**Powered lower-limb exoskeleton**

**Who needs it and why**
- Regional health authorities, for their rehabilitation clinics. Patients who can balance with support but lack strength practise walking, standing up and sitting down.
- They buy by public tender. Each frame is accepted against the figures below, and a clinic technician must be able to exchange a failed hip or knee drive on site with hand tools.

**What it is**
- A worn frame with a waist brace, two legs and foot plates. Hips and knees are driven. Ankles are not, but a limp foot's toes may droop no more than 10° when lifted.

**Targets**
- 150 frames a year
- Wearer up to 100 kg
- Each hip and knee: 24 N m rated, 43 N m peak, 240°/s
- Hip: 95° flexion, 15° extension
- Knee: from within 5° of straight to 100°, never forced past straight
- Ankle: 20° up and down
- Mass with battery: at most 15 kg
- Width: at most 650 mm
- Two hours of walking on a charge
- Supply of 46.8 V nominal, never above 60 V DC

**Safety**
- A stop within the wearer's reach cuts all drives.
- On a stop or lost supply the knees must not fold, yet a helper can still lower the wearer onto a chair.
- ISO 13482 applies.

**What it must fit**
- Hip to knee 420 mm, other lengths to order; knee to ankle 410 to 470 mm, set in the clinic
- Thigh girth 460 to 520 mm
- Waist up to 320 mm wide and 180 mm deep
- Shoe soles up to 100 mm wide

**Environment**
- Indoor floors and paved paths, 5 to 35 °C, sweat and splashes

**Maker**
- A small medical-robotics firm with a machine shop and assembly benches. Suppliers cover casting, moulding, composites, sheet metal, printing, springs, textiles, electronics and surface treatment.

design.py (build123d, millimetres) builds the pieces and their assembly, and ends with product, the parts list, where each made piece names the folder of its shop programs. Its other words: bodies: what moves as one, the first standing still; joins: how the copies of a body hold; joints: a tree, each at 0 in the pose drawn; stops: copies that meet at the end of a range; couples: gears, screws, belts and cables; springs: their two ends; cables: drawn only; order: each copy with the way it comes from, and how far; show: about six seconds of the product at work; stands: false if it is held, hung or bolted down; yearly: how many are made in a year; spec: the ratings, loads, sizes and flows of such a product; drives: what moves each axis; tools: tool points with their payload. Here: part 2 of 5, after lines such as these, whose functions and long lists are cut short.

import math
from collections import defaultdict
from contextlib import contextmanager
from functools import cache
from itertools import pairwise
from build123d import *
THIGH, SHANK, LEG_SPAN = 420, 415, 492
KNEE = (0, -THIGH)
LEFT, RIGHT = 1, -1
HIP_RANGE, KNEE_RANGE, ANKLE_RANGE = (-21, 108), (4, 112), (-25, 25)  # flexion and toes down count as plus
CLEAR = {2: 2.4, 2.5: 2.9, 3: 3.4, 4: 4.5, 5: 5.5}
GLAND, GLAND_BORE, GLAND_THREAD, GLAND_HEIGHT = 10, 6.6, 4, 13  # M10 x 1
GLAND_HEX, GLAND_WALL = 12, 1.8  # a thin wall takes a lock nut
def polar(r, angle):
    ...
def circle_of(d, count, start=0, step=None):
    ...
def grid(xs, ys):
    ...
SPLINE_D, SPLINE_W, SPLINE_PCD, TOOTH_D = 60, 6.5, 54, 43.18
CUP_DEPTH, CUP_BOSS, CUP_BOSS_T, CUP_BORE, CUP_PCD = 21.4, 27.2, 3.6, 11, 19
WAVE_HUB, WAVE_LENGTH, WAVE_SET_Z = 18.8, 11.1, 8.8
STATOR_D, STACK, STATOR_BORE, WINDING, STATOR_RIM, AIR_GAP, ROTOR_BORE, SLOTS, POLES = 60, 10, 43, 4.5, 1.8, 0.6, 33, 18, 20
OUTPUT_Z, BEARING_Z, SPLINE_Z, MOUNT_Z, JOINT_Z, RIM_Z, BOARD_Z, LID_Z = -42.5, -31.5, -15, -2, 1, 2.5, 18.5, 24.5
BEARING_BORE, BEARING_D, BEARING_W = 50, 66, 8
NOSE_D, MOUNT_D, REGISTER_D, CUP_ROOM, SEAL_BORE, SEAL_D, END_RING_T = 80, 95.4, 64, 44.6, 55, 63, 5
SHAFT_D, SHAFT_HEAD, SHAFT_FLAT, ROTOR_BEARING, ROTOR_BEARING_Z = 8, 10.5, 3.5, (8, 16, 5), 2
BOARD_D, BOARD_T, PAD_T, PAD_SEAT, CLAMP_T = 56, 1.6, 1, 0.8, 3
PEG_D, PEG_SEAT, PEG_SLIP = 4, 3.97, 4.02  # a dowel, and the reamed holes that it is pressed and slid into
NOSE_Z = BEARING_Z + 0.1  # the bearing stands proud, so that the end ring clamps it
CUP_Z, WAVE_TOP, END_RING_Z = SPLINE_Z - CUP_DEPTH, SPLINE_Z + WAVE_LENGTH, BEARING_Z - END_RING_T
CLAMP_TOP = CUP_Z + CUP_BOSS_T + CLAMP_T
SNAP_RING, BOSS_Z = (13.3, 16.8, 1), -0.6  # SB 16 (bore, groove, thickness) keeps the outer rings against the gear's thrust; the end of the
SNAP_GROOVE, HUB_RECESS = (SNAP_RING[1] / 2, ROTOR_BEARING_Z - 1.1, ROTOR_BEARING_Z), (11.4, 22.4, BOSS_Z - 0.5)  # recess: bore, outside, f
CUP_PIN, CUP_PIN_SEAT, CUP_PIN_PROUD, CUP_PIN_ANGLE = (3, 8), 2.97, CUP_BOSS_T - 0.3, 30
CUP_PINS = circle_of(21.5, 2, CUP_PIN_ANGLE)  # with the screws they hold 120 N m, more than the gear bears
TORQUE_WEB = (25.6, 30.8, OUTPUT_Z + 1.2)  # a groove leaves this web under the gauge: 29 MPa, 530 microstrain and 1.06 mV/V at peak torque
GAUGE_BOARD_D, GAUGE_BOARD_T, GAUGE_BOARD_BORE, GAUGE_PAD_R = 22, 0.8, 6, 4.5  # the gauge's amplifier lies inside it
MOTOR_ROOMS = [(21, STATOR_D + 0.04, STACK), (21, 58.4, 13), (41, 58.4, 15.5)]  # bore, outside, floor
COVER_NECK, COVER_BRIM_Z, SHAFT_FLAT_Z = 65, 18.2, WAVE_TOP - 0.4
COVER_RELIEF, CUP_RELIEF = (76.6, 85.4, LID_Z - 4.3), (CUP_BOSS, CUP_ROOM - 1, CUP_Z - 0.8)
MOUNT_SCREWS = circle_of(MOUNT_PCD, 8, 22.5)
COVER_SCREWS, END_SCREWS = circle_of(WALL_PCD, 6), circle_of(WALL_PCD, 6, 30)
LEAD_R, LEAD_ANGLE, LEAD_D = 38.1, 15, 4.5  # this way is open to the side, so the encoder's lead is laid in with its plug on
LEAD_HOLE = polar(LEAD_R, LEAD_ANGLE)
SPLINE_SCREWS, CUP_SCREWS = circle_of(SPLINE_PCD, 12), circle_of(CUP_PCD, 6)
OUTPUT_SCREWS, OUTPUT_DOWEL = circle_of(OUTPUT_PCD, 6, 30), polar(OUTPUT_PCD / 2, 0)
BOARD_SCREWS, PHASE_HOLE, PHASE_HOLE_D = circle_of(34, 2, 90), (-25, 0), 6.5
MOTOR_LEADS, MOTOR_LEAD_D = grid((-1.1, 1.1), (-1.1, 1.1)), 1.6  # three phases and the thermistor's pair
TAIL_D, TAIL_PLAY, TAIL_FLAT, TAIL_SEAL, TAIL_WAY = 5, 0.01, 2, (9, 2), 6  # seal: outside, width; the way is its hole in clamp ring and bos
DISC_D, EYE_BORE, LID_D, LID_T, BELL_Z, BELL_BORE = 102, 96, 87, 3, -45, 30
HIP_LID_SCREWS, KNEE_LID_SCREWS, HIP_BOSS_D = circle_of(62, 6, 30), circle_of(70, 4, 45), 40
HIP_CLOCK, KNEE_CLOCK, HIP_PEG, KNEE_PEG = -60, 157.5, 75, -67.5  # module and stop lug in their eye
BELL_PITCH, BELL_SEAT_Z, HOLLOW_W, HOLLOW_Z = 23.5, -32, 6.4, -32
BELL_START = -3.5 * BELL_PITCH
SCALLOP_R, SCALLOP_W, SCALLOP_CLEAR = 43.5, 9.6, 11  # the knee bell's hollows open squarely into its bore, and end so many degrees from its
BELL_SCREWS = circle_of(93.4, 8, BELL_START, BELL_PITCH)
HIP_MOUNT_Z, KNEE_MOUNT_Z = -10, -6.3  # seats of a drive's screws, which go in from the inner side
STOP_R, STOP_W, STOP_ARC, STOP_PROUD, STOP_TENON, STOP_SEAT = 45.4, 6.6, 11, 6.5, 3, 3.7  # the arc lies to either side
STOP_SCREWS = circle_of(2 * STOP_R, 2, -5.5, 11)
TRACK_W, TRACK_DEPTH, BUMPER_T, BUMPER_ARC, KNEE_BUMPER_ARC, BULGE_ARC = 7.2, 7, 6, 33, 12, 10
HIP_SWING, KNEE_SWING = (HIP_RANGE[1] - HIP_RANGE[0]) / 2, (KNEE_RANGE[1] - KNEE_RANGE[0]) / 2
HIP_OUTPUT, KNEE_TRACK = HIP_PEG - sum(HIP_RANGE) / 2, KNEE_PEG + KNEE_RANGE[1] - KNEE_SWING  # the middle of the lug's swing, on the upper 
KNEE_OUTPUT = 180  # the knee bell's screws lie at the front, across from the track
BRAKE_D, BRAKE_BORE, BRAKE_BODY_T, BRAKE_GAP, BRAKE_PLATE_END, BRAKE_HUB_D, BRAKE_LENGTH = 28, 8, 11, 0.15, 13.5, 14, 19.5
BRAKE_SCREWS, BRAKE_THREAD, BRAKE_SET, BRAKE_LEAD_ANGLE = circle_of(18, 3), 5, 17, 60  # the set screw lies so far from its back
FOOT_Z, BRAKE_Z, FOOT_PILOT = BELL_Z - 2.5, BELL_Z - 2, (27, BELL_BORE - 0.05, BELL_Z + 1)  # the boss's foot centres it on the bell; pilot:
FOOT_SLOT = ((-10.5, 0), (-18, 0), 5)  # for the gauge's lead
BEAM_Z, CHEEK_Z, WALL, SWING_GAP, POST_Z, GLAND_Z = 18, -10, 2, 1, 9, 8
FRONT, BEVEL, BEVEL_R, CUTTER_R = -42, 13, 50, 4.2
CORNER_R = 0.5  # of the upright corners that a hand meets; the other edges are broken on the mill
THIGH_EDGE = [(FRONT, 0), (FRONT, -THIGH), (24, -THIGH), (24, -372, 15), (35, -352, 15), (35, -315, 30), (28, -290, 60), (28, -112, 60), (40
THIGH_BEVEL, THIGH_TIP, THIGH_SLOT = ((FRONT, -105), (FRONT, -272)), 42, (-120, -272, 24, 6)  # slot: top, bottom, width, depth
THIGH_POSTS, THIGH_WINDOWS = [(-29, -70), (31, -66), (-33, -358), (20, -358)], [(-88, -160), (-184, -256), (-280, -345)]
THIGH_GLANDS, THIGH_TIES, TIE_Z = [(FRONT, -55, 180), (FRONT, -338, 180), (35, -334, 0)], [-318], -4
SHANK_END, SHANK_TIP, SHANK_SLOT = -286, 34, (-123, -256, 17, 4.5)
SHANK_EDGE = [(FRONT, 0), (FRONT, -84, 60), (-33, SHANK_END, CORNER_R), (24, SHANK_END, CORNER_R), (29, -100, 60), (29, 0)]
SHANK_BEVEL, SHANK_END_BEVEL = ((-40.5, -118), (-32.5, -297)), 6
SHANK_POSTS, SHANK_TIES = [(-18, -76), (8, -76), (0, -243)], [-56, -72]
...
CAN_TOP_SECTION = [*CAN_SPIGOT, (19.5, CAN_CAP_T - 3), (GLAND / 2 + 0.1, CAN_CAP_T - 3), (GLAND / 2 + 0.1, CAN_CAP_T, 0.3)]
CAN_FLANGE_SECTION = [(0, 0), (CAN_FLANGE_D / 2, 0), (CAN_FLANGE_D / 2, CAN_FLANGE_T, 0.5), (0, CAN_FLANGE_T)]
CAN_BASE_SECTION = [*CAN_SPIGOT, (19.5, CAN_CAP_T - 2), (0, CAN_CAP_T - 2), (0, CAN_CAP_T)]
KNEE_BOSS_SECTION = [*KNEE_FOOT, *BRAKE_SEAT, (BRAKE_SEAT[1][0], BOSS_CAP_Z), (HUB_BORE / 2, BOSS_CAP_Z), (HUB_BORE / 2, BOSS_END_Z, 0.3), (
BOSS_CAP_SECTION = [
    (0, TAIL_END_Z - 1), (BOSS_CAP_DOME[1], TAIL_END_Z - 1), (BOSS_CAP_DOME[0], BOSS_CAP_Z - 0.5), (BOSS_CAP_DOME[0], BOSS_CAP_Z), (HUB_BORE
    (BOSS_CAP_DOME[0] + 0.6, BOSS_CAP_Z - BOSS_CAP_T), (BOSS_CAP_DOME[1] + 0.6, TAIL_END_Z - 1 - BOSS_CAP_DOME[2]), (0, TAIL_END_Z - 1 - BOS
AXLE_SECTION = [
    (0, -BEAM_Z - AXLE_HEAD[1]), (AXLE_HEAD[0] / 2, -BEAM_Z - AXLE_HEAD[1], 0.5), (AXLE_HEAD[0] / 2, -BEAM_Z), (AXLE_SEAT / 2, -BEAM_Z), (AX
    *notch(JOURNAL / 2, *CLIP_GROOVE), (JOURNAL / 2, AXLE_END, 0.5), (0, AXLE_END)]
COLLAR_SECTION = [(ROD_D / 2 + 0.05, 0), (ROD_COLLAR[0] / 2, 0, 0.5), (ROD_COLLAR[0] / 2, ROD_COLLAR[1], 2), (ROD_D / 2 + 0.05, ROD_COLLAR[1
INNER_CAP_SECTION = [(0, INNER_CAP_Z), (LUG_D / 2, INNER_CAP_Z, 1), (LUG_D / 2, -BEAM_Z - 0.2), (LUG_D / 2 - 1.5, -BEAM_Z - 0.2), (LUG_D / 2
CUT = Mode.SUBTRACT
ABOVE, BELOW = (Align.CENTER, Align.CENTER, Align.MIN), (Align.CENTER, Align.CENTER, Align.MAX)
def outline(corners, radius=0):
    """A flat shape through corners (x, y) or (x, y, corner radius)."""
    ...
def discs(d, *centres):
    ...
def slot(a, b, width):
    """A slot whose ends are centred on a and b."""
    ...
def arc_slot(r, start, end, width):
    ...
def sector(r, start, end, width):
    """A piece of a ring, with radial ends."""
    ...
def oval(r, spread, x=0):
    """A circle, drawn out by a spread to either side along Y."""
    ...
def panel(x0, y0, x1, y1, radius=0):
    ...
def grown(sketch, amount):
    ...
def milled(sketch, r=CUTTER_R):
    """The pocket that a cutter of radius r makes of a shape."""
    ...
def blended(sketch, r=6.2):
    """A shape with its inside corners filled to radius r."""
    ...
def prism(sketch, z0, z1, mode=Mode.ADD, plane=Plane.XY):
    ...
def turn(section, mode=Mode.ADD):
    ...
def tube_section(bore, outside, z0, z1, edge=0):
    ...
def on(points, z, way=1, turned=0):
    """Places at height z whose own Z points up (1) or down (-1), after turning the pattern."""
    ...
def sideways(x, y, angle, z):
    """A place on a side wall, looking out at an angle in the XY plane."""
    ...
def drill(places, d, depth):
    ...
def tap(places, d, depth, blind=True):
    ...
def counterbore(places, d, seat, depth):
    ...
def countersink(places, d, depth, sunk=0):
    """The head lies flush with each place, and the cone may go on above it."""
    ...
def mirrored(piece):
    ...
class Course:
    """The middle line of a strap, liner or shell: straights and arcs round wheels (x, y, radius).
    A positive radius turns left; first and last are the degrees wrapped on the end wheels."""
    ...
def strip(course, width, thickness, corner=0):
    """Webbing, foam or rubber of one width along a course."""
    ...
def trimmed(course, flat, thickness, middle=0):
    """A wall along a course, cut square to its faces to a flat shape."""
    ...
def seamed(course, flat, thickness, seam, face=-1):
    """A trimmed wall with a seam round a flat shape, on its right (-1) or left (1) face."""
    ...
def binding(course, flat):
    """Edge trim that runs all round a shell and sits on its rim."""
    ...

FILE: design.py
def make_limit_switch():
    with BuildPart() as switch:
        turn([(0, -GLAND_THREAD), (GLAND / 2, -GLAND_THREAD, 0.5), (GLAND / 2, 0), (5.2, 0), (5.2, LIMIT_HEAD, 1.3), (0, LIMIT_HEAD)])
        with BuildSketch():
            RegularPolygon(GLAND_HEX / 2, 6, major_radius=False)
        extrude(amount=3)
    return switch.part


def make_ankle_bush():
    """Its flange seats on z = 0."""
    with BuildPart() as bush:
        turn([(AXLE_D / 2, BUSH_T - BUSH_LENGTH), (BUSH_D / 2, BUSH_T - BUSH_LENGTH, 0.3), (BUSH_D / 2, 0), (BUSH_FLANGE / 2, 0), (BUSH_FLANGE / 2, BUSH_T), (AXLE_D / 2, BUSH_T, 0.5)])
    return bush.part


def make_blanking_plug():
    with BuildPart() as plug:
        turn([(0, -BRACE_T), (SOLE_LEAD_D / 2 + 0.2, -BRACE_T, 0.6), (SOLE_LEAD_D / 2 + 0.2, 0), (4.7, 0), (4.7, 1, 0.5), (0, 1)])
    return plug.part


def make_braking_resistor():
    length, width, height = RESISTOR
    with BuildPart() as resistor:
        prism(panel(-length / 2, -width / 2, length / 2, width / 2, 1), 0, height)
        for x, y in RESISTOR_SCREWS:
            prism(slot((x, 0), (x, y), 7.6), 0, RESISTOR_FOOT)
        prism(panel(-RESISTOR_LUGS / 2, -1.5, RESISTOR_LUGS / 2, 1.5), height / 2 - 1, height / 2 + 1)
        drill(on(RESISTOR_SCREWS, RESISTOR_FOOT), 3.2, RESISTOR_FOOT)
    return resistor.part


def make_gland_nut():
    with BuildPart() as nut:
        with BuildSketch(Plane.XY.offset(-GLAND_THREAD)):
            RegularPolygon(GLAND_HEX / 2, 6, major_radius=False)
            Circle(GLAND / 2, mode=CUT)
        extrude(amount=GLAND_THREAD - GLAND_WALL)
    return nut.part


def make_grommet():
    with BuildPart() as grommet:
        turn([(1.5, 0), (4.45, 0), (4.45, 2), (2.7, 2), (2.7, HIP_PLATE_T), (1.5, HIP_PLATE_T)])
    return grommet.part


def make_lead_seal():
    with BuildPart() as seal:
        prism(discs(PHASE_HOLE_D) - discs(MOTOR_LEAD_D, *MOTOR_LEADS), 0, 2)
    return seal.part


def make_clinch_nut():
    with BuildPart() as nut:
        turn([(1.5, -0.9), (CLINCH_SHANK / 2, -0.9), (CLINCH_SHANK / 2, 0), (3.15, 0), (3.15, 1.5), (1.5, 1.5)])
    return nut.part


def make_panel_nut(thread_d, flats, height):
    with BuildPart() as nut:
        with BuildSketch(Plane.XY.offset(-CASE_LID_T)):
            RegularPolygon(flats / 2, 6, major_radius=False)
            Circle(thread_d / 2, mode=CUT)
        extrude(amount=-height)
    return nut.part


def make_power_button_body():
    with BuildPart() as body:
        turn([(0, -18), (5, -18), (5, -12), (6, -12), (6, 0), (7, 0), (7, 1.5, 0.8), (4.6, 1.5), (4.6, -2.6), (0, -2.6)])
        with Locations((-2.5, 0, -18), (2.5, 0, -18)):
            Box(0.5, 2.2, 5, align=BELOW)
    return body.part


def make_sounder():
    with BuildPart() as sounder:
        turn([(0, -16), (6, -16), (6, 0), (7.5, 0), (7.5, 2.5, 0.8), (0, 2.5)])
        drill(on(circle_of(6, 6), 2.5), 1.2, 1.5)
        with Locations((-2.5, 0, -16), (2.5, 0, -16)):
            Box(0.5, 2.2, 5, align=BELOW)
    return sounder.part


def make_charge_socket():
    with BuildPart() as socket:
        turn([(0, -12), (5, -12), (5, 0), (6.5, 0), (6.5, 3, 0.4), (4, 3), (4, -4), (2.7, -4), (2.7, 2.5), (0, 2.5)])
        prism(discs(1.4, *circle_of(3.4, 3, 30)), -15, -12)
        drill(on(circle_of(3.4, 3, 30), 2.5), 1, 7)
    return socket.part


def make_cable_tie():
    with BuildPart() as tie:
        prism(discs(12.6) + panel(5, -2, 9.5, 2, 0.5) - discs(10.6), 0, 3.6)
    return tie.part


def make_tie_mount():
    with BuildPart() as mount:
        prism(panel(-4, -4, 4, 4, 1), -6, 0)
        drill(on([(0, 0)], 0), 3, 6)
    return mount.part


def make_thigh_binding():
    return binding(*thigh_cuff_flat())


def make_shank_binding():
    return binding(*shank_cuff_flat())


@cache
def make_waist_binding_left():
    return binding(*waist_shell_flat())


def make_waist_binding_right():
    return mirrored(make_waist_binding_left())


def make_back_binding():
    return binding(*back_pad_flat())


def make_strap_ring():
    """Its held bar stands on the Z axis, the strap's bar at +X."""
    rim = (Plane.XZ * panel(0, -RING_HALF, RING_SPAN, RING_HALF, RING_CORNER)).faces()[0].outer_wire()
    with BuildPart() as ring:
        with BuildSketch(Plane(rim @ 0, z_dir=rim % 0)):
            Circle(RING_WIRE / 2)
        sweep(path=rim)
    return ring.part


def make_circular_spline():
    with BuildPart() as ring:
        turn(tube_section(1.002 * TOOTH_D, SPLINE_D, 0, SPLINE_W, 0.6))  # the fine teeth are drawn as smooth faces
        drill(on(SPLINE_SCREWS, SPLINE_W), 3.5, SPLINE_W)
    return ring.part


def make_flexspline():
    r, t, low, boss = 0.4965 * TOOTH_D, 0.012 * TOOTH_D, -CUP_DEPTH, CUP_BOSS / 2
    with BuildPart() as cup:
        turn([(CUP_BORE / 2, low), (boss, low), (boss, low + t / 2), (r - 4 * t, low + t / 2), (r - t / 2, low + 4 * t), (r - t / 2, -t), (r, 0), (r, SPLINE_W), (r - 1.5 * t, SPLINE_W),
              (r - 1.5 * t, low + 4.5 * t), (r - 4.5 * t, low + 1.5 * t), (boss, low + 1.5 * t), (boss, low + CUP_BOSS_T), (CUP_BORE / 2, low + CUP_BOSS_T)])
        drill(on(CUP_SCREWS, low + CUP_BOSS_T), CLEAR[5], CUP_BOSS_T)
        drill(on(CUP_PINS, low + CUP_BOSS_T), CUP_PIN[0] + 0.02, CUP_BOSS_T)
    return cup.part


def set_screw_places(r):
    return [sideways(*polar(r, angle), angle, WAVE_SET_Z) for angle in (0, -90)]


def make_wave_generator():
    ball, track, top = 0.07 * TOOTH_D, 0.41 * TOOTH_D, SPLINE_W - 0.3
    with BuildPart() as plug:
        turn([(SHAFT_D / 2, 0), (0.475 * TOOTH_D, 0), (0.475 * TOOTH_D, top), (WAVE_HUB / 2, top), (WAVE_HUB / 2, WAVE_LENGTH), (SHAFT_D / 2, WAVE_LENGTH)])
        turn(tube_section(2 * track - 0.8 * ball, 2 * track + 0.8 * ball, SPLINE_W / 2, top), CUT)  # between the races of its thin bearing
        drill(set_screw_places(WAVE_HUB / 2), 3, WAVE_HUB / 2 - 2)
    return plug.part


def make_stator_stack():
    with BuildPart() as stack:
        turn(tube_section(STATOR_BORE, STATOR_D, 0, STACK))
        with PolarLocations(STATOR_BORE / 2, SLOTS):
            Box(2.4, 1.2, STACK, align=ABOVE, mode=CUT)
    return stack.part


def make_stator_windings():
    bore, outside = STATOR_BORE + 2.6, STATOR_D - 2 * STATOR_RIM
    with BuildPart() as windings:
        for root, tip in ((0, -WINDING), (STACK, STACK + WINDING)):
            turn([(bore / 2, root), (outside / 2, root), (outside / 2, tip, 1.3), (bore / 2, tip, 1.3)])
            with Locations((0, 0, tip)):
                with PolarLocations((bore + outside) / 4, SLOTS):
                    Box(8, 0.9, 1.5 * WINDING, mode=CUT)
    return windings.part


def make_rotor():
    outside = STATOR_BORE - 2 * AIR_GAP
    with BuildPart() as rotor:
        turn(tube_section(ROTOR_BORE, outside, -2, STACK + 2))
        with Locations((0, 0, STACK / 2)):
            with PolarLocations(outside / 2, POLES):
                Box(4.8, 0.5, STACK + 4, mode=CUT)
    return rotor.part


def make_roller_outer_ring():
    track, half, middle = (BEARING_BORE + BEARING_D) / 4 + 0.25, 2.1, BEARING_W / 2
    with BuildPart() as ring:
        turn([(track, 0), (BEARING_D / 2, 0, 0.5), (BEARING_D / 2, BEARING_W, 0.5), (track, BEARING_W), (track, middle + half), (track + half, middle), (track, middle - half)])
    return ring.part


def make_roller_inner_ring():
    track, half, middle = (BEARING_BORE + BEARING_D) / 4, 2.1, BEARING_W / 2
    with BuildPart() as ring:  # the row of crossed rollers is drawn as one ridge
        turn([(BEARING_BORE / 2, 0, 0.5), (track - 0.25, 0), (track - 0.25, middle - half), (track, middle - half), (track + half, middle), (track, middle + half),
              (track - 0.25, middle + half), (track - 0.25, BEARING_W), (BEARING_BORE / 2, BEARING_W, 0.5)])
    return ring.part


def make_stop_body():
    with BuildPart() as body:
        turn([(0, -9.5), (8, -9.5), (8, 0), (10, 0), (10, 5, 1), (6.7, 5), (6.7, 0), (0, 0)])
    return body.part


def make_stop_head():
    with BuildPart() as head:
        revolve(Plane.XZ * outline([(0, 4.2), (6.55, 4.2), (6.55, 13), (15, 13, 1.5), (15, 27, 7), (0, 27)]), Axis.Z)
    return head.part


def make_stop_contacts():
    with BuildPart() as contacts:
        prism(panel(-10, -10, 10, 10, 2), -15.5, -9.5)
        with Locations((0, 0, -15.5)):
            with GridLocations(8.8, 0, 2, 1):
                Box(8.5, 17.8, 12.5, align=BELOW)
        with Locations((0, 0, -28)):
            with GridLocations(8.8, 13.3, 2, 2):
                Box(2.8, 0.5, 6, align=BELOW)
    return contacts.part


# ---------------------------------------------------------------- drive module


def housing_lead_slot():
    return slot(LEAD_HOLE, polar(MOUNT_D / 2 + 2, LEAD_ANGLE), LEAD_D + 0.5)


def make_drive_housing():
    with BuildPart() as housing:
        turn(HOUSING_SECTION)
        tap(on(MOUNT_SCREWS, RIM_Z), 3, RIM_Z - MOUNT_Z, blind=False)
        tap(on(COVER_SCREWS, JOINT_Z), 3, 8)
        tap(on(SPLINE_SCREWS, SPLINE_Z), 3, 6, blind=False)
        tap(on(END_SCREWS, NOSE_Z, -1), 3, 6.5)
        drill(on([LEAD_HOLE], JOINT_Z), LEAD_D, JOINT_Z - BEARING_Z)
        prism(housing_lead_slot(), MOUNT_Z, RIM_Z, CUT)
    return housing.part

def make_output_flange():
    with BuildPart() as flange:
        turn(FLANGE_SECTION)
        turn(tube_section(*CUP_RELIEF, CUP_Z), CUT)  # room for the cup's diaphragm
        turn(tube_section(*TORQUE_WEB, CUP_Z), CUT)
        drill(on(CUP_PINS, CUP_Z), CUP_PIN_SEAT, CUP_Z - OUTPUT_Z)
        tap(on(CUP_SCREWS, OUTPUT_Z, -1), 5, CUP_Z - OUTPUT_Z, blind=False)
        tap(on(OUTPUT_SCREWS, OUTPUT_Z, -1), 4, 6, blind=False)
        drill(on([OUTPUT_DOWEL], OUTPUT_Z, -1), PEG_SEAT, 6)
    return flange.part


def make_seal_sleeve():
    with BuildPart() as sleeve:
        turn(SLEEVE_SECTION)
    return sleeve.part


def make_end_ring():
    with BuildPart() as ring:
        turn(END_RING_SECTION)
        drill(on(END_SCREWS, BEARING_Z), CLEAR[3], END_RING_T)
        drill(on([LEAD_HOLE], BEARING_Z), LEAD_D, END_RING_T)
    return ring.part


def make_clamp_ring():
    with BuildPart() as ring:
        turn(CLAMP_RING_SECTION)
        drill(on(CUP_SCREWS, CLAMP_TOP), CLEAR[5], CLAMP_T)
    return ring.part


def make_knee_clamp_ring():
    with BuildPart() as ring:
        turn(KNEE_CLAMP_RING_SECTION)
        drill(on(CUP_SCREWS, CLAMP_TOP), CLEAR[5], CLAMP_T)
    return ring.part


def cover_lead_way():
    return slot((24, 0), (COVER_NECK / 2 + 2, 0), 12)


def cover_lead_slot():
    return milled(sector(COVER_NECK / 2 + 5, -15, 15, 10), 2.1)


def pad_recess():
    return discs(BOARD_D) - discs(7, *BOARD_SCREWS)


def parts_room():
    """Under the driver board's sockets."""
    return milled(discs(BOARD_D) & panel(14, -14, BOARD_D, 14), 3.1)


def make_slot_grommet():
    with BuildPart() as grommet:
        prism(grown(cover_lead_slot(), -0.03) - grown(cover_lead_slot(), -0.8), BEAM_Z - 1, BOARD_Z + 0.5)
    return grommet.part


def make_rear_cover():
    with BuildPart() as cover:
        turn(COVER_SECTION)
        for bore, outside, floor in MOTOR_ROOMS:  # for the stator, its windings and the rotor
            turn(tube_section(bore, outside, BOSS_Z, floor), CUT)
        prism(pad_recess(), BOARD_Z - PAD_SEAT, BOARD_Z, CUT)  # the board squeezes its pad by a fifth
        prism(parts_room(), BOARD_Z - 2 * PAD_SEAT, BOARD_Z, CUT)
        tap(on(BOARD_SCREWS, BOARD_Z), 2.5, 6, blind=False)
        turn(tube_section(*COVER_RELIEF, LID_Z), CUT)
        drill(on([PHASE_HOLE], BOARD_Z), PHASE_HOLE_D, 4)
        drill(on(COVER_SCREWS[1:], LID_Z), 6.5, LID_Z - BEAM_Z)  # for the key
        prism(cover_lead_way(), BOARD_Z, LID_Z, CUT)  # cable way to the board
        prism(cover_lead_slot(), BEAM_Z, LID_Z, CUT)
        drill(on(COVER_SCREWS, JOINT_Z + 3), CLEAR[3], 3)
        drill(on([LEAD_HOLE], JOINT_Z + 3), LEAD_D, 3)
        tap(on(HIP_LID_SCREWS, LID_Z), 3, 5.6)
        tap(on(KNEE_LID_SCREWS, LID_Z), 4, LID_Z - COVER_BRIM_Z, blind=False)
    return cover.part


def make_rotor_hub():
    with BuildPart() as hub:
        turn(ROTOR_HUB_SECTION)
        turn(tube_section(*HUB_RECESS, ROTOR_BEARING_Z), CUT)  # room for the bearings' boss
    return hub.part


def shaft_flats():
    return panel(SHAFT_FLAT, -5, 5, 5) + panel(-5, -5, 5, -SHAFT_FLAT)


def make_rotor_shaft():
    with BuildPart() as shaft:
        turn(SHAFT_SECTION)
        drill(on([(0, 0)], 15.5), 6.1, 2.5)  # for the encoder's magnet
        tap(on([(0, 0)], SPLINE_Z + 0.3, -1), 4, 8)
        prism(shaft_flats(), SPLINE_Z, SHAFT_FLAT_Z, CUT)  # flats for the set screws
    return shaft.part


def make_knee_rotor_shaft():
    with BuildPart() as shaft:
        turn(KNEE_SHAFT_SECTION)
        drill(on([(0, 0)], 15.5), 6.1, 2.5)  # for the encoder's magnet
        prism(shaft_flats(), SPLINE_Z, SHAFT_FLAT_Z, CUT)  # flats for the set screws
        prism(panel(TAIL_FLAT, -TAIL_D, TAIL_D, TAIL_D), TAIL_END_Z, BRAKE_Z - BRAKE_PLATE_END, CUT)  # and for the brake's
    return shaft.part


def board_outline():
    return discs(BOARD_D) - slot(PHASE_HOLE, (-BOARD_D, 0), PHASE_HOLE_D + 0.5)


def make_driver_board():
    with BuildPart() as board:
        prism(board_outline(), 0, BOARD_T)
        drill(on(BOARD_SCREWS, BOARD_T), 2.7, BOARD_T)
    return board.part


def make_gauge_board():
    with BuildPart() as board:
        prism(discs(GAUGE_BOARD_D) - discs(GAUGE_BOARD_BORE), 0, GAUGE_BOARD_T)
    return board.part


def make_thermal_pad():
    with BuildPart() as pad:
        prism((board_outline() & discs(BOARD_D - 2)) - parts_room(), 0, PAD_T)
        drill(on([(0, 0)], PAD_T), 20, PAD_T)
        drill(on(BOARD_SCREWS, PAD_T), 8, PAD_T)
    return pad.part


def output_holes(z=BELL_Z, way=-1):
    drill(on(OUTPUT_SCREWS, z, way), CLEAR[4], 3)
    drill(on([OUTPUT_DOWEL], z, way), PEG_D + 0.05, 3)


def stop_plan():
    return milled(sector(STOP_R, -STOP_ARC, STOP_ARC, STOP_W), 1.6)


def stop_track(swing, middle=0, bumper_arc=BUMPER_ARC):
    reach = swing + STOP_ARC + bumper_arc
    return arc_slot(STOP_R, middle - reach, middle + reach, TRACK_W)


def knee_track():
    """Beside each bumper it opens into the bore, where the rubber has room to bulge."""
    reach = KNEE_SWING + STOP_ARC + KNEE_BUMPER_ARC
    gaps = [sector(STOP_R - TRACK_W, start, start + BULGE_ARC, 2 * TRACK_W) for start in (KNEE_TRACK - reach, KNEE_TRACK + reach - BULGE_ARC)]
    return stop_track(KNEE_SWING, KNEE_TRACK, KNEE_BUMPER_ARC) + gaps


def make_stop_lug():
    """Drawn about its joint's axis, from its free end up to its tenon."""
    with BuildPart() as lug:
        prism(stop_plan(), 0, STOP_PROUD + STOP_TENON)
        counterbore(on(STOP_SCREWS, 0, -1), 2.5, STOP_SEAT, STOP_PROUD + STOP_TENON)
    return lug.part


def bumper(arc):
    """The lug meets its flat end, on the X axis."""
    with BuildPart() as block:
        prism(arc_slot(STOP_R, -arc, arc, TRACK_W - 0.1) & panel(0, 0, DISC_D, DISC_D), 0, BUMPER_T)
    return block.part


def make_stop_bumper():
    return bumper(BUMPER_ARC)


def make_knee_bumper():
    return bumper(KNEE_BUMPER_ARC)


def hip_bell_hollows():
    """They save weight, under the lug's track and across from it."""
    beyond = HIP_SWING + STOP_ARC + BUMPER_ARC + 16
    return [arc_slot(STOP_R, -HIP_SWING, HIP_SWING, HOLLOW_W), arc_slot(STOP_R, beyond, 360 - beyond, HOLLOW_W)]


def knee_bell_hollows():
    angles = [BELL_START + k * BELL_PITCH for k in range(len(BELL_SCREWS))] + [BELL_START + 360]
    return [arc_slot(SCALLOP_R, start + SCALLOP_CLEAR, end - SCALLOP_CLEAR, SCALLOP_W) for start, end in pairwise(angles)]


def make_hip_bell():
    with BuildPart() as bell:
        turn(HIP_BELL_SECTION)
        prism(stop_track(HIP_SWING), -BEAM_Z - TRACK_DEPTH, -BEAM_Z, CUT)
        for hollow in hip_bell_hollows():
            prism(hollow, HOLLOW_Z, -BEAM_Z, CUT)
        output_holes()
    return bell.part


def make_knee_bell():
    with BuildPart() as bell:
        turn(KNEE_BELL_SECTION)
        for hollow in knee_bell_hollows():
            prism(hollow, HOLLOW_Z, -BEAM_Z, CUT)
        counterbore(on(BELL_SCREWS, BELL_Z, -1), 3, BELL_SEAT_Z - BELL_Z, -BEAM_Z - BELL_Z)
        output_holes()
    return bell.part


def make_hip_lid():
    with BuildPart() as lid:
        turn(HIP_LID_SECTION)
        countersink(on(HIP_LID_SCREWS, LID_Z + LID_T), 3, LID_T)
        drill(on([(0, 0)], LID_Z + LID_T + 3), 5, 1.5)
    return lid.part


def make_knee_lid():
    with BuildPart() as lid:
        turn(KNEE_LID_SECTION)
        countersink(on(KNEE_LID_SCREWS, LID_Z + LID_T), 4, LID_T)
    return lid.part


# ---------------------------------------------------------------- thigh and shank


def bevel_line(edge, r=BEVEL_R, side=LEFT):
    """What the front bevel takes away, at the level where its ends have radius r."""
    return slot(*[(side * (x + BEVEL - BEVEL_R), y) for x, y in edge], 2 * r)


def cut_bevel(edge):
    loft([Plane.XY.offset(BEAM_Z - BEVEL - 1) * bevel_line(edge, BEVEL_R - BEVEL - 1), Plane.XY.offset(BEAM_Z) * bevel_line(edge)], ruled=True, mode=CUT)


def cut_eye(clock, stop, face_z, seat_z):
    """The seat of a drive, with its screws and its stop lug."""
    turn([(0, -BEAM_Z), (NOSE_D / 2, -BEAM_Z), (NOSE_D / 2, MOUNT_Z - 0.6), (NOSE_D / 2 + 0.6, MOUNT_Z), (EYE_BORE / 2, MOUNT_Z), (EYE_BORE / 2, BEAM_Z), (0, BEAM_Z)], CUT)
    prism(panel(-18, -62, 18, -40), JOINT_Z, BEAM_Z, CUT)  # cable way into the beam
    counterbore(on(MOUNT_SCREWS, face_z, -1, clock), 3, seat_z - face_z, MOUNT_Z - face_z)
    prism(Rot(0, 0, stop) * grown(stop_plan(), 0.02), face_z, face_z + STOP_TENON, CUT)
    tap(on(STOP_SCREWS, face_z + STOP_TENON, -1, stop), 2.5, 5.5)


def post_places(posts):
    return on(posts, POST_Z - 7.5, -1)


def cut_post_holes(posts):
    counterbore(on(posts, -BEAM_Z, -1), 3, BEAM_Z + POST_Z - 7.5, BEAM_Z + POST_Z)


def tie_places(ys):
    return [sideways(FRONT, y, 180, TIE_Z) for y in ys]


def thigh_glands():
    return [sideways(*gland, GLAND_Z) for gland in THIGH_GLANDS]


def shank_glands():
    return [sideways(*SHANK_GLAND, GLAND_Z), sideways(END_GLAND[0], SHANK_END, -90, END_GLAND[1])]


def limit_post():
    return Pos(*KNEE) * Rot(0, 0, LIMIT_ANGLE) * panel(NOSE_D / 2 + 5, -LIMIT_POST_W / 2, LIMIT_R, LIMIT_POST_W / 2, 2)


def limit_place(r, axis=(0, 0), angle=LIMIT_ANGLE):
    """On a ray from the knee's axis, at the level of the limit switch."""
    return Pos(*axis) * sideways(*polar(r, angle), angle, GLAND_Z)


def magnet_places(r):
    """One for each end of the knee's range; both turn the same pole outward."""
    return [limit_place(r, angle=angle) for angle in MAGNET_ANGLES]


def bracket_screws():
    return grid((-CUFF_SCREW_X, CUFF_SCREW_X), [THIGH_CUFF[0] + y for y in BRACKET_YS])


def knee_swing():
    """Where the shank's eye turns, above the thigh's cheek."""
    return discs(DISC_D + 2 * SWING_GAP, KNEE) + panel(-60, -THIGH - 60, 60, THIGH_TIP - THIGH)


@cache
def thigh_face():
    return outline(THIGH_EDGE) - bevel_line(THIGH_BEVEL) - discs(DISC_D + SWING_GAP) - panel(-60, -34, 60, 0) - knee_swing()


@cache
def shank_face():
    return outline(SHANK_EDGE) - bevel_line(SHANK_BEVEL) - discs(DISC_D + SWING_GAP) - panel(-60, -34, 60, 0) - panel(-60, -SHANK, 60, SHANK_END + SHANK_END_BEVEL)


def cut_inner_groove(edge, end, reach):
    """It hollows the bevelled edge from the inner side, in two steps."""
    (x0, y0), (x1, y1) = edge
    for width, top, inward in ((reach - WALL, 4, (reach + WALL) / 2), (6.4, reach - 5, reach - 3.7)):
        prism(slot((x0 + inward, y0), (x0 + (x1 - x0) * (end - y0) / (y1 - y0) + inward, end), width), -BEAM_Z, top, CUT)


def gland_pads(glands):
    """The wall is thicker where a gland screws in."""
    return [discs(40, tuple(Vector(x, y) + Vector(*polar(16, angle)))[:2]) for x, y, angle in glands]


@cache
def make_thigh_beam_left():
    room = grown(thigh_face(), -WALL) - gland_pads(THIGH_GLANDS)
    posts = [slot((x, y), (math.copysign(60, x), y), 10) for x, y in THIGH_POSTS]
    with BuildPart() as beam:
        prism(blended(outline(THIGH_EDGE) + discs(DISC_D, (0, 0), KNEE) + limit_post()), -BEAM_Z, BEAM_Z)
        prism(knee_swing() - (limit_post() - discs(DISC_D + 2 * SWING_GAP, KNEE)), CHEEK_Z, BEAM_Z, CUT)
        fillet(beam.edges(Select.NEW).filter_by(Axis.Z), CORNER_R)
        cut_bevel(THIGH_BEVEL)
        prism(milled(room), POST_Z, BEAM_Z, CUT)
        prism(milled(room - posts), WALL - BEAM_Z, POST_Z, CUT)
        cut_inner_groove(THIGH_BEVEL, THIGH_BEVEL[1][1], BEVEL)
        for top, bottom in THIGH_WINDOWS:
            prism(slot((0, top - 12), (0, bottom + 12), 24), -BEAM_Z, WALL - BEAM_Z, CUT)
        cut_eye(HIP_CLOCK, HIP_PEG, -BEAM_Z, HIP_MOUNT_Z)
        prism(arc_slot(43.5, HIP_PEG + 22.5, HIP_PEG + 337.5, 10), -BEAM_Z, HIP_MOUNT_Z, CUT)
        drill(on([KNEE], CHEEK_Z), NOSE_D + 1, BEAM_Z)
        tap([Pos(*KNEE) * place for place in on(BELL_SCREWS, CHEEK_Z, turned=KNEE_OUTPUT)], 3, BEAM_Z, blind=False)
        prism(Pos(*KNEE) * knee_track(), HUB_Z - TRACK_DEPTH, CHEEK_Z, CUT)
        cut_post_holes(THIGH_POSTS)
        drill(on(bracket_screws(), WALL - BEAM_Z), CLEAR[4], WALL)
        tap([*thigh_glands(), limit_place(LIMIT_R, KNEE)], GLAND, 6, blind=False)
        countersink(tie_places(THIGH_TIES), 3, 4)
    return beam.part


def make_thigh_beam_right():
    return mirrored(make_thigh_beam_left())


def band_screws():
    return grid((-FOOT_SCREW_X, FOOT_SCREW_X), [SHANK_CUFF[0] + SHANK_BAND_Z])


@cache
def make_shank_beam_left():
    room, posts = grown(shank_face(), -WALL) - gland_pads([SHANK_GLAND]) - panel(-60, SHANK_END, 60, SHANK_END + 8), discs(10, *SHANK_POSTS)
    with BuildPart() as beam:
        prism(blended(outline(SHANK_EDGE) + discs(DISC_D)), -BEAM_Z, BEAM_Z)
        prism(discs(DISC_D + 2 * SWING_GAP) + panel(-60, -SHANK_TIP, 60, 60), -BEAM_Z, HUB_Z, CUT)  # the thigh's cheek turns here
        fillet(beam.edges(Select.NEW).filter_by(Axis.Z), CORNER_R)
        cut_bevel(SHANK_BEVEL)
        prism(outline([(SHANK_END, BEAM_Z - SHANK_END_BEVEL), (SHANK_END + SHANK_END_BEVEL, BEAM_Z), (SHANK_END, BEAM_Z)]), -60, 60, CUT, Plane.YZ)
        prism(milled(room), POST_Z, BEAM_Z, CUT)
        prism(milled(room) - posts, CHANNEL_Z + 7, POST_Z, CUT)
        prism(milled(room & panel(-60, CLAMP_YS[0] + 7, 60, -100)), CHANNEL_Z + WALL, CHANNEL_Z + 7, CUT)
        prism(milled(room & panel(-60, band_screws()[0][1] + 8, 60, 0)) - posts, WALL - BEAM_Z, CHANNEL_Z + 7, CUT)
        prism(panel(-STRUT_W / 2 - 0.1, SHANK_END - 10, STRUT_W / 2 + 0.1, CHANNEL_TOP, CUTTER_R), -BEAM_Z, CHANNEL_Z, CUT)
        cut_inner_groove(SHANK_BEVEL, SHANK_END + 12, 10.6)
        cut_eye(KNEE_CLOCK, KNEE_PEG, HUB_Z, KNEE_MOUNT_Z)
        cut_post_holes(SHANK_POSTS)
        tap(on(CLAMP_SCREWS, CHANNEL_Z, -1), 5, 8, blind=False)
        drill(on(band_screws(), CHANNEL_Z + WALL), CLEAR[5], CHANNEL_Z + WALL + BEAM_Z)
        drill(magnet_places(DISC_D / 2), LIMIT_MAGNET[0] + 0.1, 4)
        tap(shank_glands()[:1], GLAND, 6, blind=False)
        tap(shank_glands()[1:], GLAND, 12, blind=False)
        countersink(tie_places(SHANK_TIES), 3, 4)
    return beam.part


def make_shank_beam_right():
    return mirrored(make_shank_beam_left())


def slotted_plate(face, groove, scoop, steps, posts, relief=None):
    top, bottom, width, depth = groove
    face_z, ends = BEAM_Z + PLATE_T, ((0, top - width / 2), (0, bottom + width / 2))
    blend = outline([(0, -SCOOP_DEPTH), (SCOOP_R + BALL_R, -SCOOP_DEPTH, BALL_R), (SCOOP_R + BALL_R, 2 * BALL_R), (0, 2 * BALL_R)])
    with BuildPart() as plate:
        prism(milled(face, CORNER_R), BEAM_Z, face_z)
        if relief:
            prism(milled(grown(face, -WALL) & panel(-60, relief[1], 60, relief[0])), BEAM_Z, face_z - 1.6, CUT)
        prism(slot(*ends, width + 3), face_z - depth - 1.5, face_z)
        prism(discs(BOSS_D, *posts), POST_Z, BEAM_Z)
        prism(slot(*ends, width), face_z - depth, face_z, CUT)
        revolve(Pos(*scoop, face_z) * (Plane.XZ * blend), Axis((*scoop, 0), (0, 0, 1)), mode=CUT)
        for centre, (r, step) in steps:
            prism(discs(2 * r, centre), face_z - step, face_z, CUT)
        tap(on(posts, POST_Z, -1), 3, 5.2)
    return plate.part


@cache
def make_thigh_plate_left():
    return slotted_plate(thigh_face(), THIGH_SLOT, THIGH_SCOOP, [((0, 0), HIP_STEP), (KNEE, KNEE_STEP)], THIGH_POSTS, THIGH_RELIEF)


def make_thigh_plate_right():
    return mirrored(make_thigh_plate_left())


@cache
def make_shank_plate_left():
    return slotted_plate(shank_face(), SHANK_SLOT, SHANK_SCOOP, [((0, 0), SHANK_STEP)], SHANK_POSTS, SHANK_RELIEF)


def make_shank_plate_right():
    return mirrored(make_shank_plate_left())


def make_strut():
    """Drawn from the ankle's axis."""
    with BuildPart() as strut:
        prism(panel(-STRUT_W / 2, STRUT_END, STRUT_W / 2, SHANK + STRUT_TOP, 2), -BEAM_Z, LUG_Z)
        for x in CLAMP_XS:  # slots set the shank's length
            prism(slot((x, SHANK + CLAMP_YS[1] - SHORTER), (x, SHANK + CLAMP_YS[0] + LONGER), 6.4), -BEAM_Z, LUG_Z, CUT)
        prism(slot((0, SHANK + SHANK_END + LONGER), (0, SHANK + STRUT_TOP - 12), 9), -BEAM_Z, LUG_Z, CUT)  # it stays inside the beam
        countersink(on(TANG_SCREWS, -BEAM_Z, -1), 4, STRUT_T)
    return strut.part


def make_strut_clamp():
    width, height, thick = CLAMP_SIZE
    with BuildPart() as clamp:
        prism(panel(-width / 2, CLAMP_Y - height / 2, width / 2, CLAMP_Y + height / 2, 5), 0, thick)
        countersink(on(CLAMP_SCREWS, thick), 5, thick)
    return clamp.part


# ---------------------------------------------------------------- canister and knee boss


def bracket_key(z=0, r=BRACKET_W / 2):
    return sideways(0, r, 90, z)


def base_key(z, r=CAN_D / 2):
    return sideways(r, 0, 0, z)


def make_canister_tube():
    with BuildPart() as tube:
        turn(tube_section(CAN_D - 2 * CAN_WALL, CAN_D, -CAN_LENGTH, 0))
        drill([sideways(CAN_D / 2, 0, 0, CAN_PORT)], 16, 6)
        tap([bracket_key(THIGH_CUFF[0] + y - CAN_TOP, CAN_D / 2) for y in BRACKET_YS], 3, 3, blind=False)
        drill([base_key(-CAN_LENGTH - CAN_KEY_Z)], 3.1, 3)
    return tube.part


def make_canister_top():
    with BuildPart() as cap:
        turn(CAN_TOP_SECTION)
        tap(on(CAN_FLANGE_SCREWS, CAN_CAP_T), 2.5, 3, blind=False)
    return cap.part


def make_canister_flange():
    with BuildPart() as flange:
        turn(CAN_FLANGE_SECTION)
        tap(on([(0, 0)], CAN_FLANGE_T), GLAND, CAN_FLANGE_T, blind=False)
        drill(on(CAN_FLANGE_SCREWS, CAN_FLANGE_T), CLEAR[2.5], CAN_FLANGE_T)
    return flange.part


def make_canister_base():
    with BuildPart() as cap:
        turn(CAN_BASE_SECTION)
        drill(on([(ROD_Z - CAN_Z, 0)], CAN_CAP_T), ROD_D + 0.1, 2)
        tap([base_key(CAN_KEY_Z)], 3, 4, blind=False)
    return cap.part


def make_canister_rod():
    with BuildPart() as rod:
        turn(tube_section(ROD_D - 2 * ROD_WALL, ROD_D, 0, ROD_LENGTH))
    return rod.part


def make_rod_collar():
    with BuildPart() as collar:
        turn(COLLAR_SECTION)
    return collar.part

def make_capacitor_ring():
    with BuildPart() as ring:
        prism(discs(CAN_D - 2 * CAN_WALL) - discs(CAPACITOR[0]), 0, FOAM_T)
    return ring.part


def bracket_holes(inner):
    """On the face toward the cuff (inner), or toward the beam."""
    x = THIGH_CUFF[1] + CUFF_PAD - CAN_Z if inner else -BEAM_Z - CAN_Z
    return [sideways(x, y, 180 if inner else 0, 0) for y in (-CUFF_SCREW_X, CUFF_SCREW_X)]


def make_cuff_bracket():
    with BuildPart() as bracket:
        prism(panel(THIGH_CUFF[1] + CUFF_PAD - CAN_Z, -BRACKET_W / 2, -BEAM_Z - CAN_Z, BRACKET_W / 2, 2.5), -4, 4)
        drill(on([(0, 0)], 4), CAN_D + 0.15, 8)
        tap(bracket_holes(True) + bracket_holes(False), 4, 8.7)
        countersink([bracket_key()], 3, 4)
    return bracket.part


def rod_hole(side):
    """The boss is drawn clocked as its drive's output; the rod comes down the thigh."""
    angle = side * (90 - KNEE_OUTPUT)
    return sideways(*polar(HUB_D / 2, angle), angle, ROD_Z)


def cut_foot():
    """The boss is bolted to its drive's output, and carries the brake."""
    output_holes(BELL_Z, 1)
    drill(on([(0, 0)], BELL_Z), TAIL_WAY, BELL_Z - BRAKE_Z)
    countersink(on(BRAKE_SCREWS, BELL_Z), 3, BELL_Z - BRAKE_Z)
    prism(slot(*FOOT_SLOT), FOOT_Z, FOOT_PILOT[2], CUT)


def boss_room(lugs):
    """Round the brake, between the lugs of the cap's screws."""
    return milled(discs(HUB_BORE) - [slot((x, y), (2 * x, 2 * y), BOSS_LUG_W) for x, y in lugs], 3.1)


def knee_boss(side):
    """Its lugs leave the leads a way round the brake, which lies on the other hand in a right knee."""
    lugs = [(side * x, y) for x, y in BOSS_CAP_SCREWS]
    with BuildPart() as boss:
        turn(KNEE_BOSS_SECTION)
        prism(boss_room(lugs), BOSS_CAP_Z, FOOT_Z, CUT)
        cut_foot()
        tap(on(lugs, BOSS_CAP_Z, -1), 3, 5.5)
        drill([rod_hole(side)], ROD_HOLE, 5)
    return boss.part


def make_knee_boss_left():
    return knee_boss(LEFT)


def make_knee_boss_right():
    return knee_boss(RIGHT)


def make_boss_cap():
    with BuildPart() as cap:
        turn(BOSS_CAP_SECTION)
        countersink(on(BOSS_CAP_SCREWS, BOSS_CAP_Z - BOSS_CAP_T, -1), 3, BOSS_CAP_T)
    return cap.part


# ---------------------------------------------------------------- cuffs and straps


def cuff_course(r, spread, wrap, x=0):
    """Round a limb, so many degrees to either side of the link."""
    return Course([(x, y, r) for y in sorted({-spread, spread})], wrap, wrap)


def ring_place(spread, angle, z):
    """A cuff's ring, on the side that the sign of the angle gives."""
    held = abs(angle) - 2 * math.degrees(math.asin(RING_SPAN / 2 / RING_R))
    centre = Vector(BAND_SHIFT, math.copysign(spread, angle), z)
    a, b = centre + polar(RING_R, math.copysign(held, angle)), centre + polar(RING_R, angle)
    return Plane(a, x_dir=b - a, z_dir=(0, 0, math.copysign(1, angle))).location


def cuff_blank(height, spread, screws=(), r=CUFF_R - SHELL_T / 2, inset=0):
    """Screws are reached through holes in liner and shell."""
    course, margin = cuff_course(r, spread, CUFF_WRAP + 4), r * math.radians(4) + inset
    flat = panel(margin, inset - (height - BEAD_D) / 2, course.length - margin, (height - BEAD_D) / 2 - inset, 30 - inset)
    return course, flat - discs(SADDLE_HOLE, *[(course.length / 2 + y, z) for y, z in screws]) if screws else flat


def thigh_cuff_flat():
    return cuff_blank(THIGH_CUFF[2], THIGH_OVAL, THIGH_CUFF_SCREWS)


def shank_cuff_flat():
    return cuff_blank(SHANK_CUFF[2], 0)


def make_thigh_cuff():
    return trimmed(*thigh_cuff_flat(), SHELL_T)


def make_shank_cuff():
    return trimmed(*shank_cuff_flat(), SHELL_T)


def thigh_band_back():
    return blended(oval(BAND_R, THIGH_OVAL, BAND_SHIFT) + panel(0, -BRACKET_W / 2, CUFF_PAD, BRACKET_W / 2), CUTTER_R)


def shank_band_back():
    return blended(oval(BAND_R, 0, BAND_SHIFT) + panel(0, -BAND_FOOT / 2, -BEAM_Z - SHANK_CUFF[1], BAND_FOOT / 2, 1))


def band_body(back, spread, width):
    prism(milled((back - oval(CUFF_R, spread)) & panel(0, -2 * CUFF_R, 2 * CUFF_R, 2 * CUFF_R), 0.8), -width / 2, width / 2)


def band_seats(screws):
    """The heads lie just under the band's hollow face."""
    return [sideways(CUFF_R + 0.1, y, 180, z) for y, z in screws]


def make_thigh_band():
    with BuildPart() as band:
        band_body(thigh_band_back(), THIGH_OVAL, THIGH_BAND_W)
        countersink(band_seats(grid((-CUFF_SCREW_X, CUFF_SCREW_X), [0])), 4, BAND_ROOT, sunk=1.2)
    return band.part


def make_shank_band():
    foot = -BEAM_Z - SHANK_CUFF[1]
    with BuildPart() as band:
        band_body(shank_band_back(), 0, SHANK_BAND_W)
        prism(panel(CUFF_PAD - 1, 5.5 - FOOT_SCREW_X, foot - 4, FOOT_SCREW_X - 5.5, 6.2), -SHANK_BAND_W, SHANK_BAND_W, CUT)
        tap([sideways(foot, x, 0, 0) for x, _ in band_screws()], 5, 12)
    return band.part


def ring_hook():
    """Its plan about a ring's held bar: X along the strap's pull, Y toward the shell. The bar snaps in past a barb."""
    r = RING_SEAT
    return outline([(-14, 7.6), (-14, 5), (-10, r), (r, r, r - 0.1), (r, -r, r - 0.1), (-4.8, -r), (-5.2, 0.8 - r), (-7.4, -r - 0.2), (-7.4, -r - 1.3), (r + 3, -r - 1.3, 3), (6.5, 6.4), (-3, 6.6)])


def saddle_arms(spread, straps, rings):
    """Each arm lies over a band, stands on the shell with a rib, and ends in the hooks for two strap rings."""
    reach = rings - math.degrees((RING_SPAN + 2) / RING_R)
    for z in straps:
        prism(cuff_course(BAND_R, spread, reach, BAND_SHIFT).band(2 * ARM_T), z - ARM_W / 2, z + ARM_W / 2)
        for angle in (rings, -rings):
            prism(ring_hook(), -ARM_W / 2, ARM_W / 2, plane=Plane(ring_place(spread, angle, z)))
    prism(oval(BAND_R, spread, BAND_SHIFT), -CUFF_R, CUFF_R, CUT)
    for z in straps:
        rib = z - math.copysign((ARM_W - ARM_RIB) / 2, z)
        prism(cuff_course(BAND_R, spread, reach + 4, BAND_SHIFT).band(BAND_ROOT + 2, BAND_ROOT / 2) - oval(CUFF_R, spread), rib - ARM_RIB / 2, rib + ARM_RIB / 2)


def make_thigh_saddle():
    between, band = THIGH_STRAPS[1] - ARM_W / 2, BRACKET_YS[1] - THIGH_BAND_W / 2 - 0.2
    with BuildPart() as saddle:
        saddle_arms(THIGH_OVAL, THIGH_STRAPS, THIGH_RINGS)
        prism(cuff_course(BAND_R, THIGH_OVAL, 9, BAND_SHIFT).band(ARM_T, -ARM_T / 2), -between, between)
        for z0, z1 in ((band, CUFF_R), (-CUFF_R, -band)):  # the bands' pads stand through
            prism(panel(0, -BRACKET_W / 2 - 3, 2 * CUFF_R, BRACKET_W / 2 + 3), z0, z1, CUT)
    return saddle.part


def make_shank_saddle():
    with BuildPart() as saddle:
        saddle_arms(0, (0,), SHANK_RINGS)
        prism(panel(0, -BAND_FOOT / 2 - 4.5, 2 * CUFF_R, BAND_FOOT / 2 + 4.5), SHANK_BAND_Z - SHANK_BAND_W / 2 - 0.2, CUFF_R, CUT)  # the band's foot stands through
    return saddle.part


def thigh_liner_flat():
    return cuff_blank(THIGH_CUFF[2], THIGH_OVAL, THIGH_CUFF_SCREWS, LINER_R, LINER_INSET)


def shank_liner_flat():
    return cuff_blank(SHANK_CUFF[2], 0, (), LINER_R, LINER_INSET)


def make_thigh_liner():
    return trimmed(*thigh_liner_flat(), LINER_T)


def make_shank_liner():
    return trimmed(*shank_liner_flat(), LINER_T)


def looped_course(r, centres, bars, fold, first, last):
    """A strap round one centre or two that is folded back over a bar at each end."""
    back = -r - LAYER
    return Course([(*centres[0], back), (*bars[0], -fold), *[(*centre, r) for centre in centres], (*bars[1], -fold), *[(*centre, back) for centre in centres[::-1]]], first, last)


def cuff_strap_course(spread, rings, tail):
    bars = [tuple((ring_place(spread, angle, 0) * Pos(RING_SPAN, 0)).position)[:2] for angle in (rings, -rings)]
    return looped_course(STRAP_R, [(BAND_SHIFT, y) for y in sorted({spread, -spread}, reverse=True)], bars, FOLD_R, 30, tail)


def thigh_strap_course():
    """Its long end reaches round to the inner side, with 50 of hook and loop to spare on the largest thigh that the cuff takes."""
    return cuff_strap_course(THIGH_OVAL, THIGH_RINGS, 0)


def shank_strap_course():
    return cuff_strap_course(0, SHANK_RINGS, CUFF_TAIL)


def make_thigh_strap():
    return strip(thigh_strap_course(), STRAP_W, STRAP_T)


def make_shank_strap():
    return strip(shank_strap_course(), STRAP_W, STRAP_T)


def patch_course(r, length):
    half = math.degrees(length / 2 / r)
    return Course([(0, 0, r)], half, half)


def cuff_patch_flat():
    """Course, blank, thickness and seam."""
    length, width, thickness, corner = PATCH
    flat = panel(2, -width / 2, length + 2, width / 2, corner)
    return patch_course(STRAP_R + LAYER + (STRAP_T + thickness) / 2, length + 4), flat, thickness, grown(flat, -SEAM_INSET)


def make_cuff_patch():
    return seamed(*cuff_patch_flat())


# ---------------------------------------------------------------- ankle and foot


def spring_leg(angle, way):
    """Root and tip of the left spring's leg that leaves the coil at an angle, counterclockwise (1) or clockwise (-1)."""
    root = Vector(*polar(SPRING_R, angle))
    return root, root + polar(SPRING_LEG, angle + way * 90)


def spring_slots(angle, way):
    """For the leg of a left and of a right spring."""
    root, tip = spring_leg(angle, way)
    return [slot((side * root.X, root.Y), (side * tip.X, tip.Y), SPRING_WIRE + 0.3) for side in (LEFT, RIGHT)]


def spring_room(angle, way):
    return discs(SPRING_ROOM[1]) - discs(SPRING_ROOM[0]) + spring_slots(angle, way)


def spring_tips():
    rise = SPRING_PITCH * SPRING_WRAP / 360
    return spring_leg(SPRING_START, -1)[1] + (0, 0, SPRING_Z), spring_leg(SPRING_START + SPRING_WRAP, 1)[1] + (0, 0, SPRING_Z + rise)


@cache
def make_ankle_spring_left():
    """Toes down winds it tighter."""
    count = SPRING_WRAP // 15
    coil = [Vector(*polar(SPRING_R, SPRING_START + SPRING_WRAP * k / count), SPRING_Z + SPRING_PITCH * SPRING_WRAP / 360 * k / count) for k in range(count + 1)]
    first, last = ([root + (tip - root) * k / 4 for k in range(1, 5)] for root, tip in zip((coil[0], coil[-1]), spring_tips()))
    wire = Edge.make_spline(first[::-1] + coil + last)
    with BuildPart() as spring:
        with BuildSketch(Plane(wire @ 0, z_dir=wire % 0)):
            Circle(SPRING_WIRE / 2)
        sweep(path=wire)
    return spring.part


def make_ankle_spring_right():
    return mirrored(make_ankle_spring_left())


def make_ankle_lug():
    with BuildPart() as lug:
        prism(blended(discs(LUG_D) + panel(-STRUT_W / 2, 0, STRUT_W / 2, STRUT_END)), -BEAM_Z, LUG_Z)
        prism(outline([(-17, ANKLE_D / 2 + 1), (17, ANKLE_D / 2 + 1), (17, 70), (6, TANG_TOP), (-6, TANG_TOP), (-17, 70)], 4), LUG_Z, LUG_Z + TANG_T)
        prism(discs(AXLE_BOSS[0]), LUG_Z, AXLE_BOSS[1])
        prism(spring_room(SPRING_START, -1), SPRING_FLOORS[0], LUG_Z, CUT)
        for angle in ANKLE_STOPS:
            prism(arc_slot(ANKLE_STOP_R, angle - ANKLE_STOP_ARC, angle + ANKLE_STOP_ARC, 6.4), LUG_Z, LUG_Z + TANG_T)
        drill(on([(0, 0)], 0), AXLE_D, BEAM_Z)
        tap(on(TANG_SCREWS, LUG_Z + TANG_T), 4, TANG_T, blind=False)
    return lug.part


def ankle_leg():
    return panel(-ANKLE_LEG_W / 2, SOLE_BOTTOM, ANKLE_LEG_W / 2, 0, 3)


def make_ankle_bracket():
    leg_z, (inner, outer), swing = ANKLE_FACE_Z - 8, BUSH_ZS, ANKLE_STOP_ARC + ANKLE_RANGE[1] - 0.8  # a boss meets its pocket's end 0.8 degrees past the centre
    with BuildPart() as bracket:
        prism(discs(ANKLE_D), HUB_Z, ANKLE_FACE_Z)
        prism(blended(discs(ANKLE_D) + ankle_leg()), leg_z, ANKLE_FACE_Z)
        prism(panel(-ANKLE_LEG_W / 2, SOLE_BOTTOM, ANKLE_LEG_W / 2, SOLE_BOTTOM + 11, 3), BRACE_Z, leg_z)
        turn([(0, HUB_Z), (BUSH_ROOM / 2, HUB_Z), (BUSH_ROOM / 2, inner), (BUSH_D / 2, inner, 0.5), (BUSH_D / 2, outer, 0.5), (BUSH_ROOM / 2, outer), (BUSH_ROOM / 2, ANKLE_FACE_Z), (0, ANKLE_FACE_Z)], CUT)
        prism(spring_room(SPRING_END, 1), HUB_Z, SPRING_FLOORS[1], CUT)
        for angle in ANKLE_STOPS:
            prism(arc_slot(ANKLE_STOP_R, angle - swing, angle + swing, 7.2), HUB_Z, SPRING_FLOORS[1], CUT)
        for angle in range(45, 360, 90):
            prism(arc_slot(24, angle - 14, angle + 14, 16), leg_z, ANKLE_FACE_Z, CUT)
        ways = [slot((side * x0, y0), (side * x1, y1), LEAD_GROOVE_W) for side in (LEFT, RIGHT) for (x0, y0), (x1, y1) in pairwise(LEAD_GROOVE)]  # of the foot sensors' leads
        prism(slot(LEAD_GROOVE[-1], SOLE_LEAD, SOLE_LEAD_D + 0.6) + ways, ANKLE_FACE_Z - LEAD_GROOVE_DEPTH, ANKLE_FACE_Z, CUT)
        drill(on([SOLE_LEAD], ANKLE_FACE_Z), SOLE_LEAD_D, ANKLE_FACE_Z - BRACE_Z)
        tap(on(ANKLE_CAP_SCREWS, ANKLE_FACE_Z), 3, 7)
        tap(on(ANKLE_COVER_SCREWS, ANKLE_FACE_Z), 3, 5.8)
        counterbore(on([(x, SOLE_SCREW_Y) for x in HEEL_SCREWS], ANKLE_FACE_Z), 5, ANKLE_FACE_Z - HEEL_SEAT_Z, ANKLE_FACE_Z - BRACE_Z)
        drill(on([(x, SOLE_SCREW_Y) for x in HEEL_DOWELS], BRACE_Z, -1), PEG_SEAT, HEEL_DOWEL_DEPTH + 1.5)
    return bracket.part


def make_ankle_cover():
    with BuildPart() as cover:
        prism((ankle_leg() & panel(-ANKLE_D, SOLE_BOTTOM, ANKLE_D, -27)) - discs(LUG_D + 0.4), 0, ANKLE_COVER_T)
        drill(on(ANKLE_COVER_SCREWS, ANKLE_COVER_T), CLEAR[3], ANKLE_COVER_T)
    return cover.part


def make_ankle_axle():
    with BuildPart() as axle:
        turn(AXLE_SECTION)
        drill(on([(0, 0)], AXLE_END), 6.1, 2.5)  # for the encoder's magnet
        tap(on([(0, 0)], -BEAM_Z - AXLE_HEAD[1], -1), 3, 7)
    return axle.part


def make_ankle_inner_cap():
    with BuildPart() as cap:
        turn(INNER_CAP_SECTION)
        countersink(on([(0, 0)], INNER_CAP_Z, -1), 3, 3)
    return cap.part


def make_ankle_outer_cap():
    """Drawn with its cable entry at +X."""
    top, nut = ANKLE_FACE_Z + ANKLE_CAP_T, ANKLE_GLAND_PLACE[0] - GLAND_WALL
    with BuildPart() as cap:
        turn([(0, ANKLE_FACE_Z), (LUG_D / 2, ANKLE_FACE_Z), (LUG_D / 2, top, 1), (19, top), (17, ANKLE_CAP_TOP, 2), (0, ANKLE_CAP_TOP)])
        prism(panel(0, -8.8, ANKLE_GLAND_PLACE[0], 8.8, 1), ANKLE_FACE_Z, ANKLE_CAP_TOP + 0.3)
        prism(discs(ANKLE_BOARD_D + 1.5) - discs(5, *ANKLE_BOARD_SCREWS), ANKLE_BOARD_Z + BOARD_T, ANKLE_CAP_TOP - 2, CUT)
        prism(discs(ANKLE_BOARD_D + 1.5), ANKLE_FACE_Z, ANKLE_BOARD_Z + BOARD_T, CUT)
        prism(panel(10, -4.5, 23, 4.5), ANKLE_FACE_Z, ANKLE_CAP_TOP - 2.5, CUT)
        prism(panel(-24, -3, -10, 3), ANKLE_FACE_Z, top - 1.2, CUT)  # way of the foot sensors' lead
        prism(panel(-16.5, -3, -10, 3), ANKLE_FACE_Z, top + 4.5, CUT)
        prism(panel(nut - 3, -7.2, nut, 7.2), ANKLE_FACE_Z, ANKLE_GLAND_PLACE[3] + GLAND_HEX / 2 + 0.2, CUT)  # holds the gland's nut
        drill([sideways(*ANKLE_GLAND_PLACE)], GLAND + 0.4, 11)
        drill(on(ANKLE_BOARD_SCREWS, ANKLE_BOARD_Z + BOARD_T, -1), 1.7, 6)
        drill(on(ANKLE_CAP_SCREWS, top, turned=45), CLEAR[3], ANKLE_CAP_T)
    return cap.part
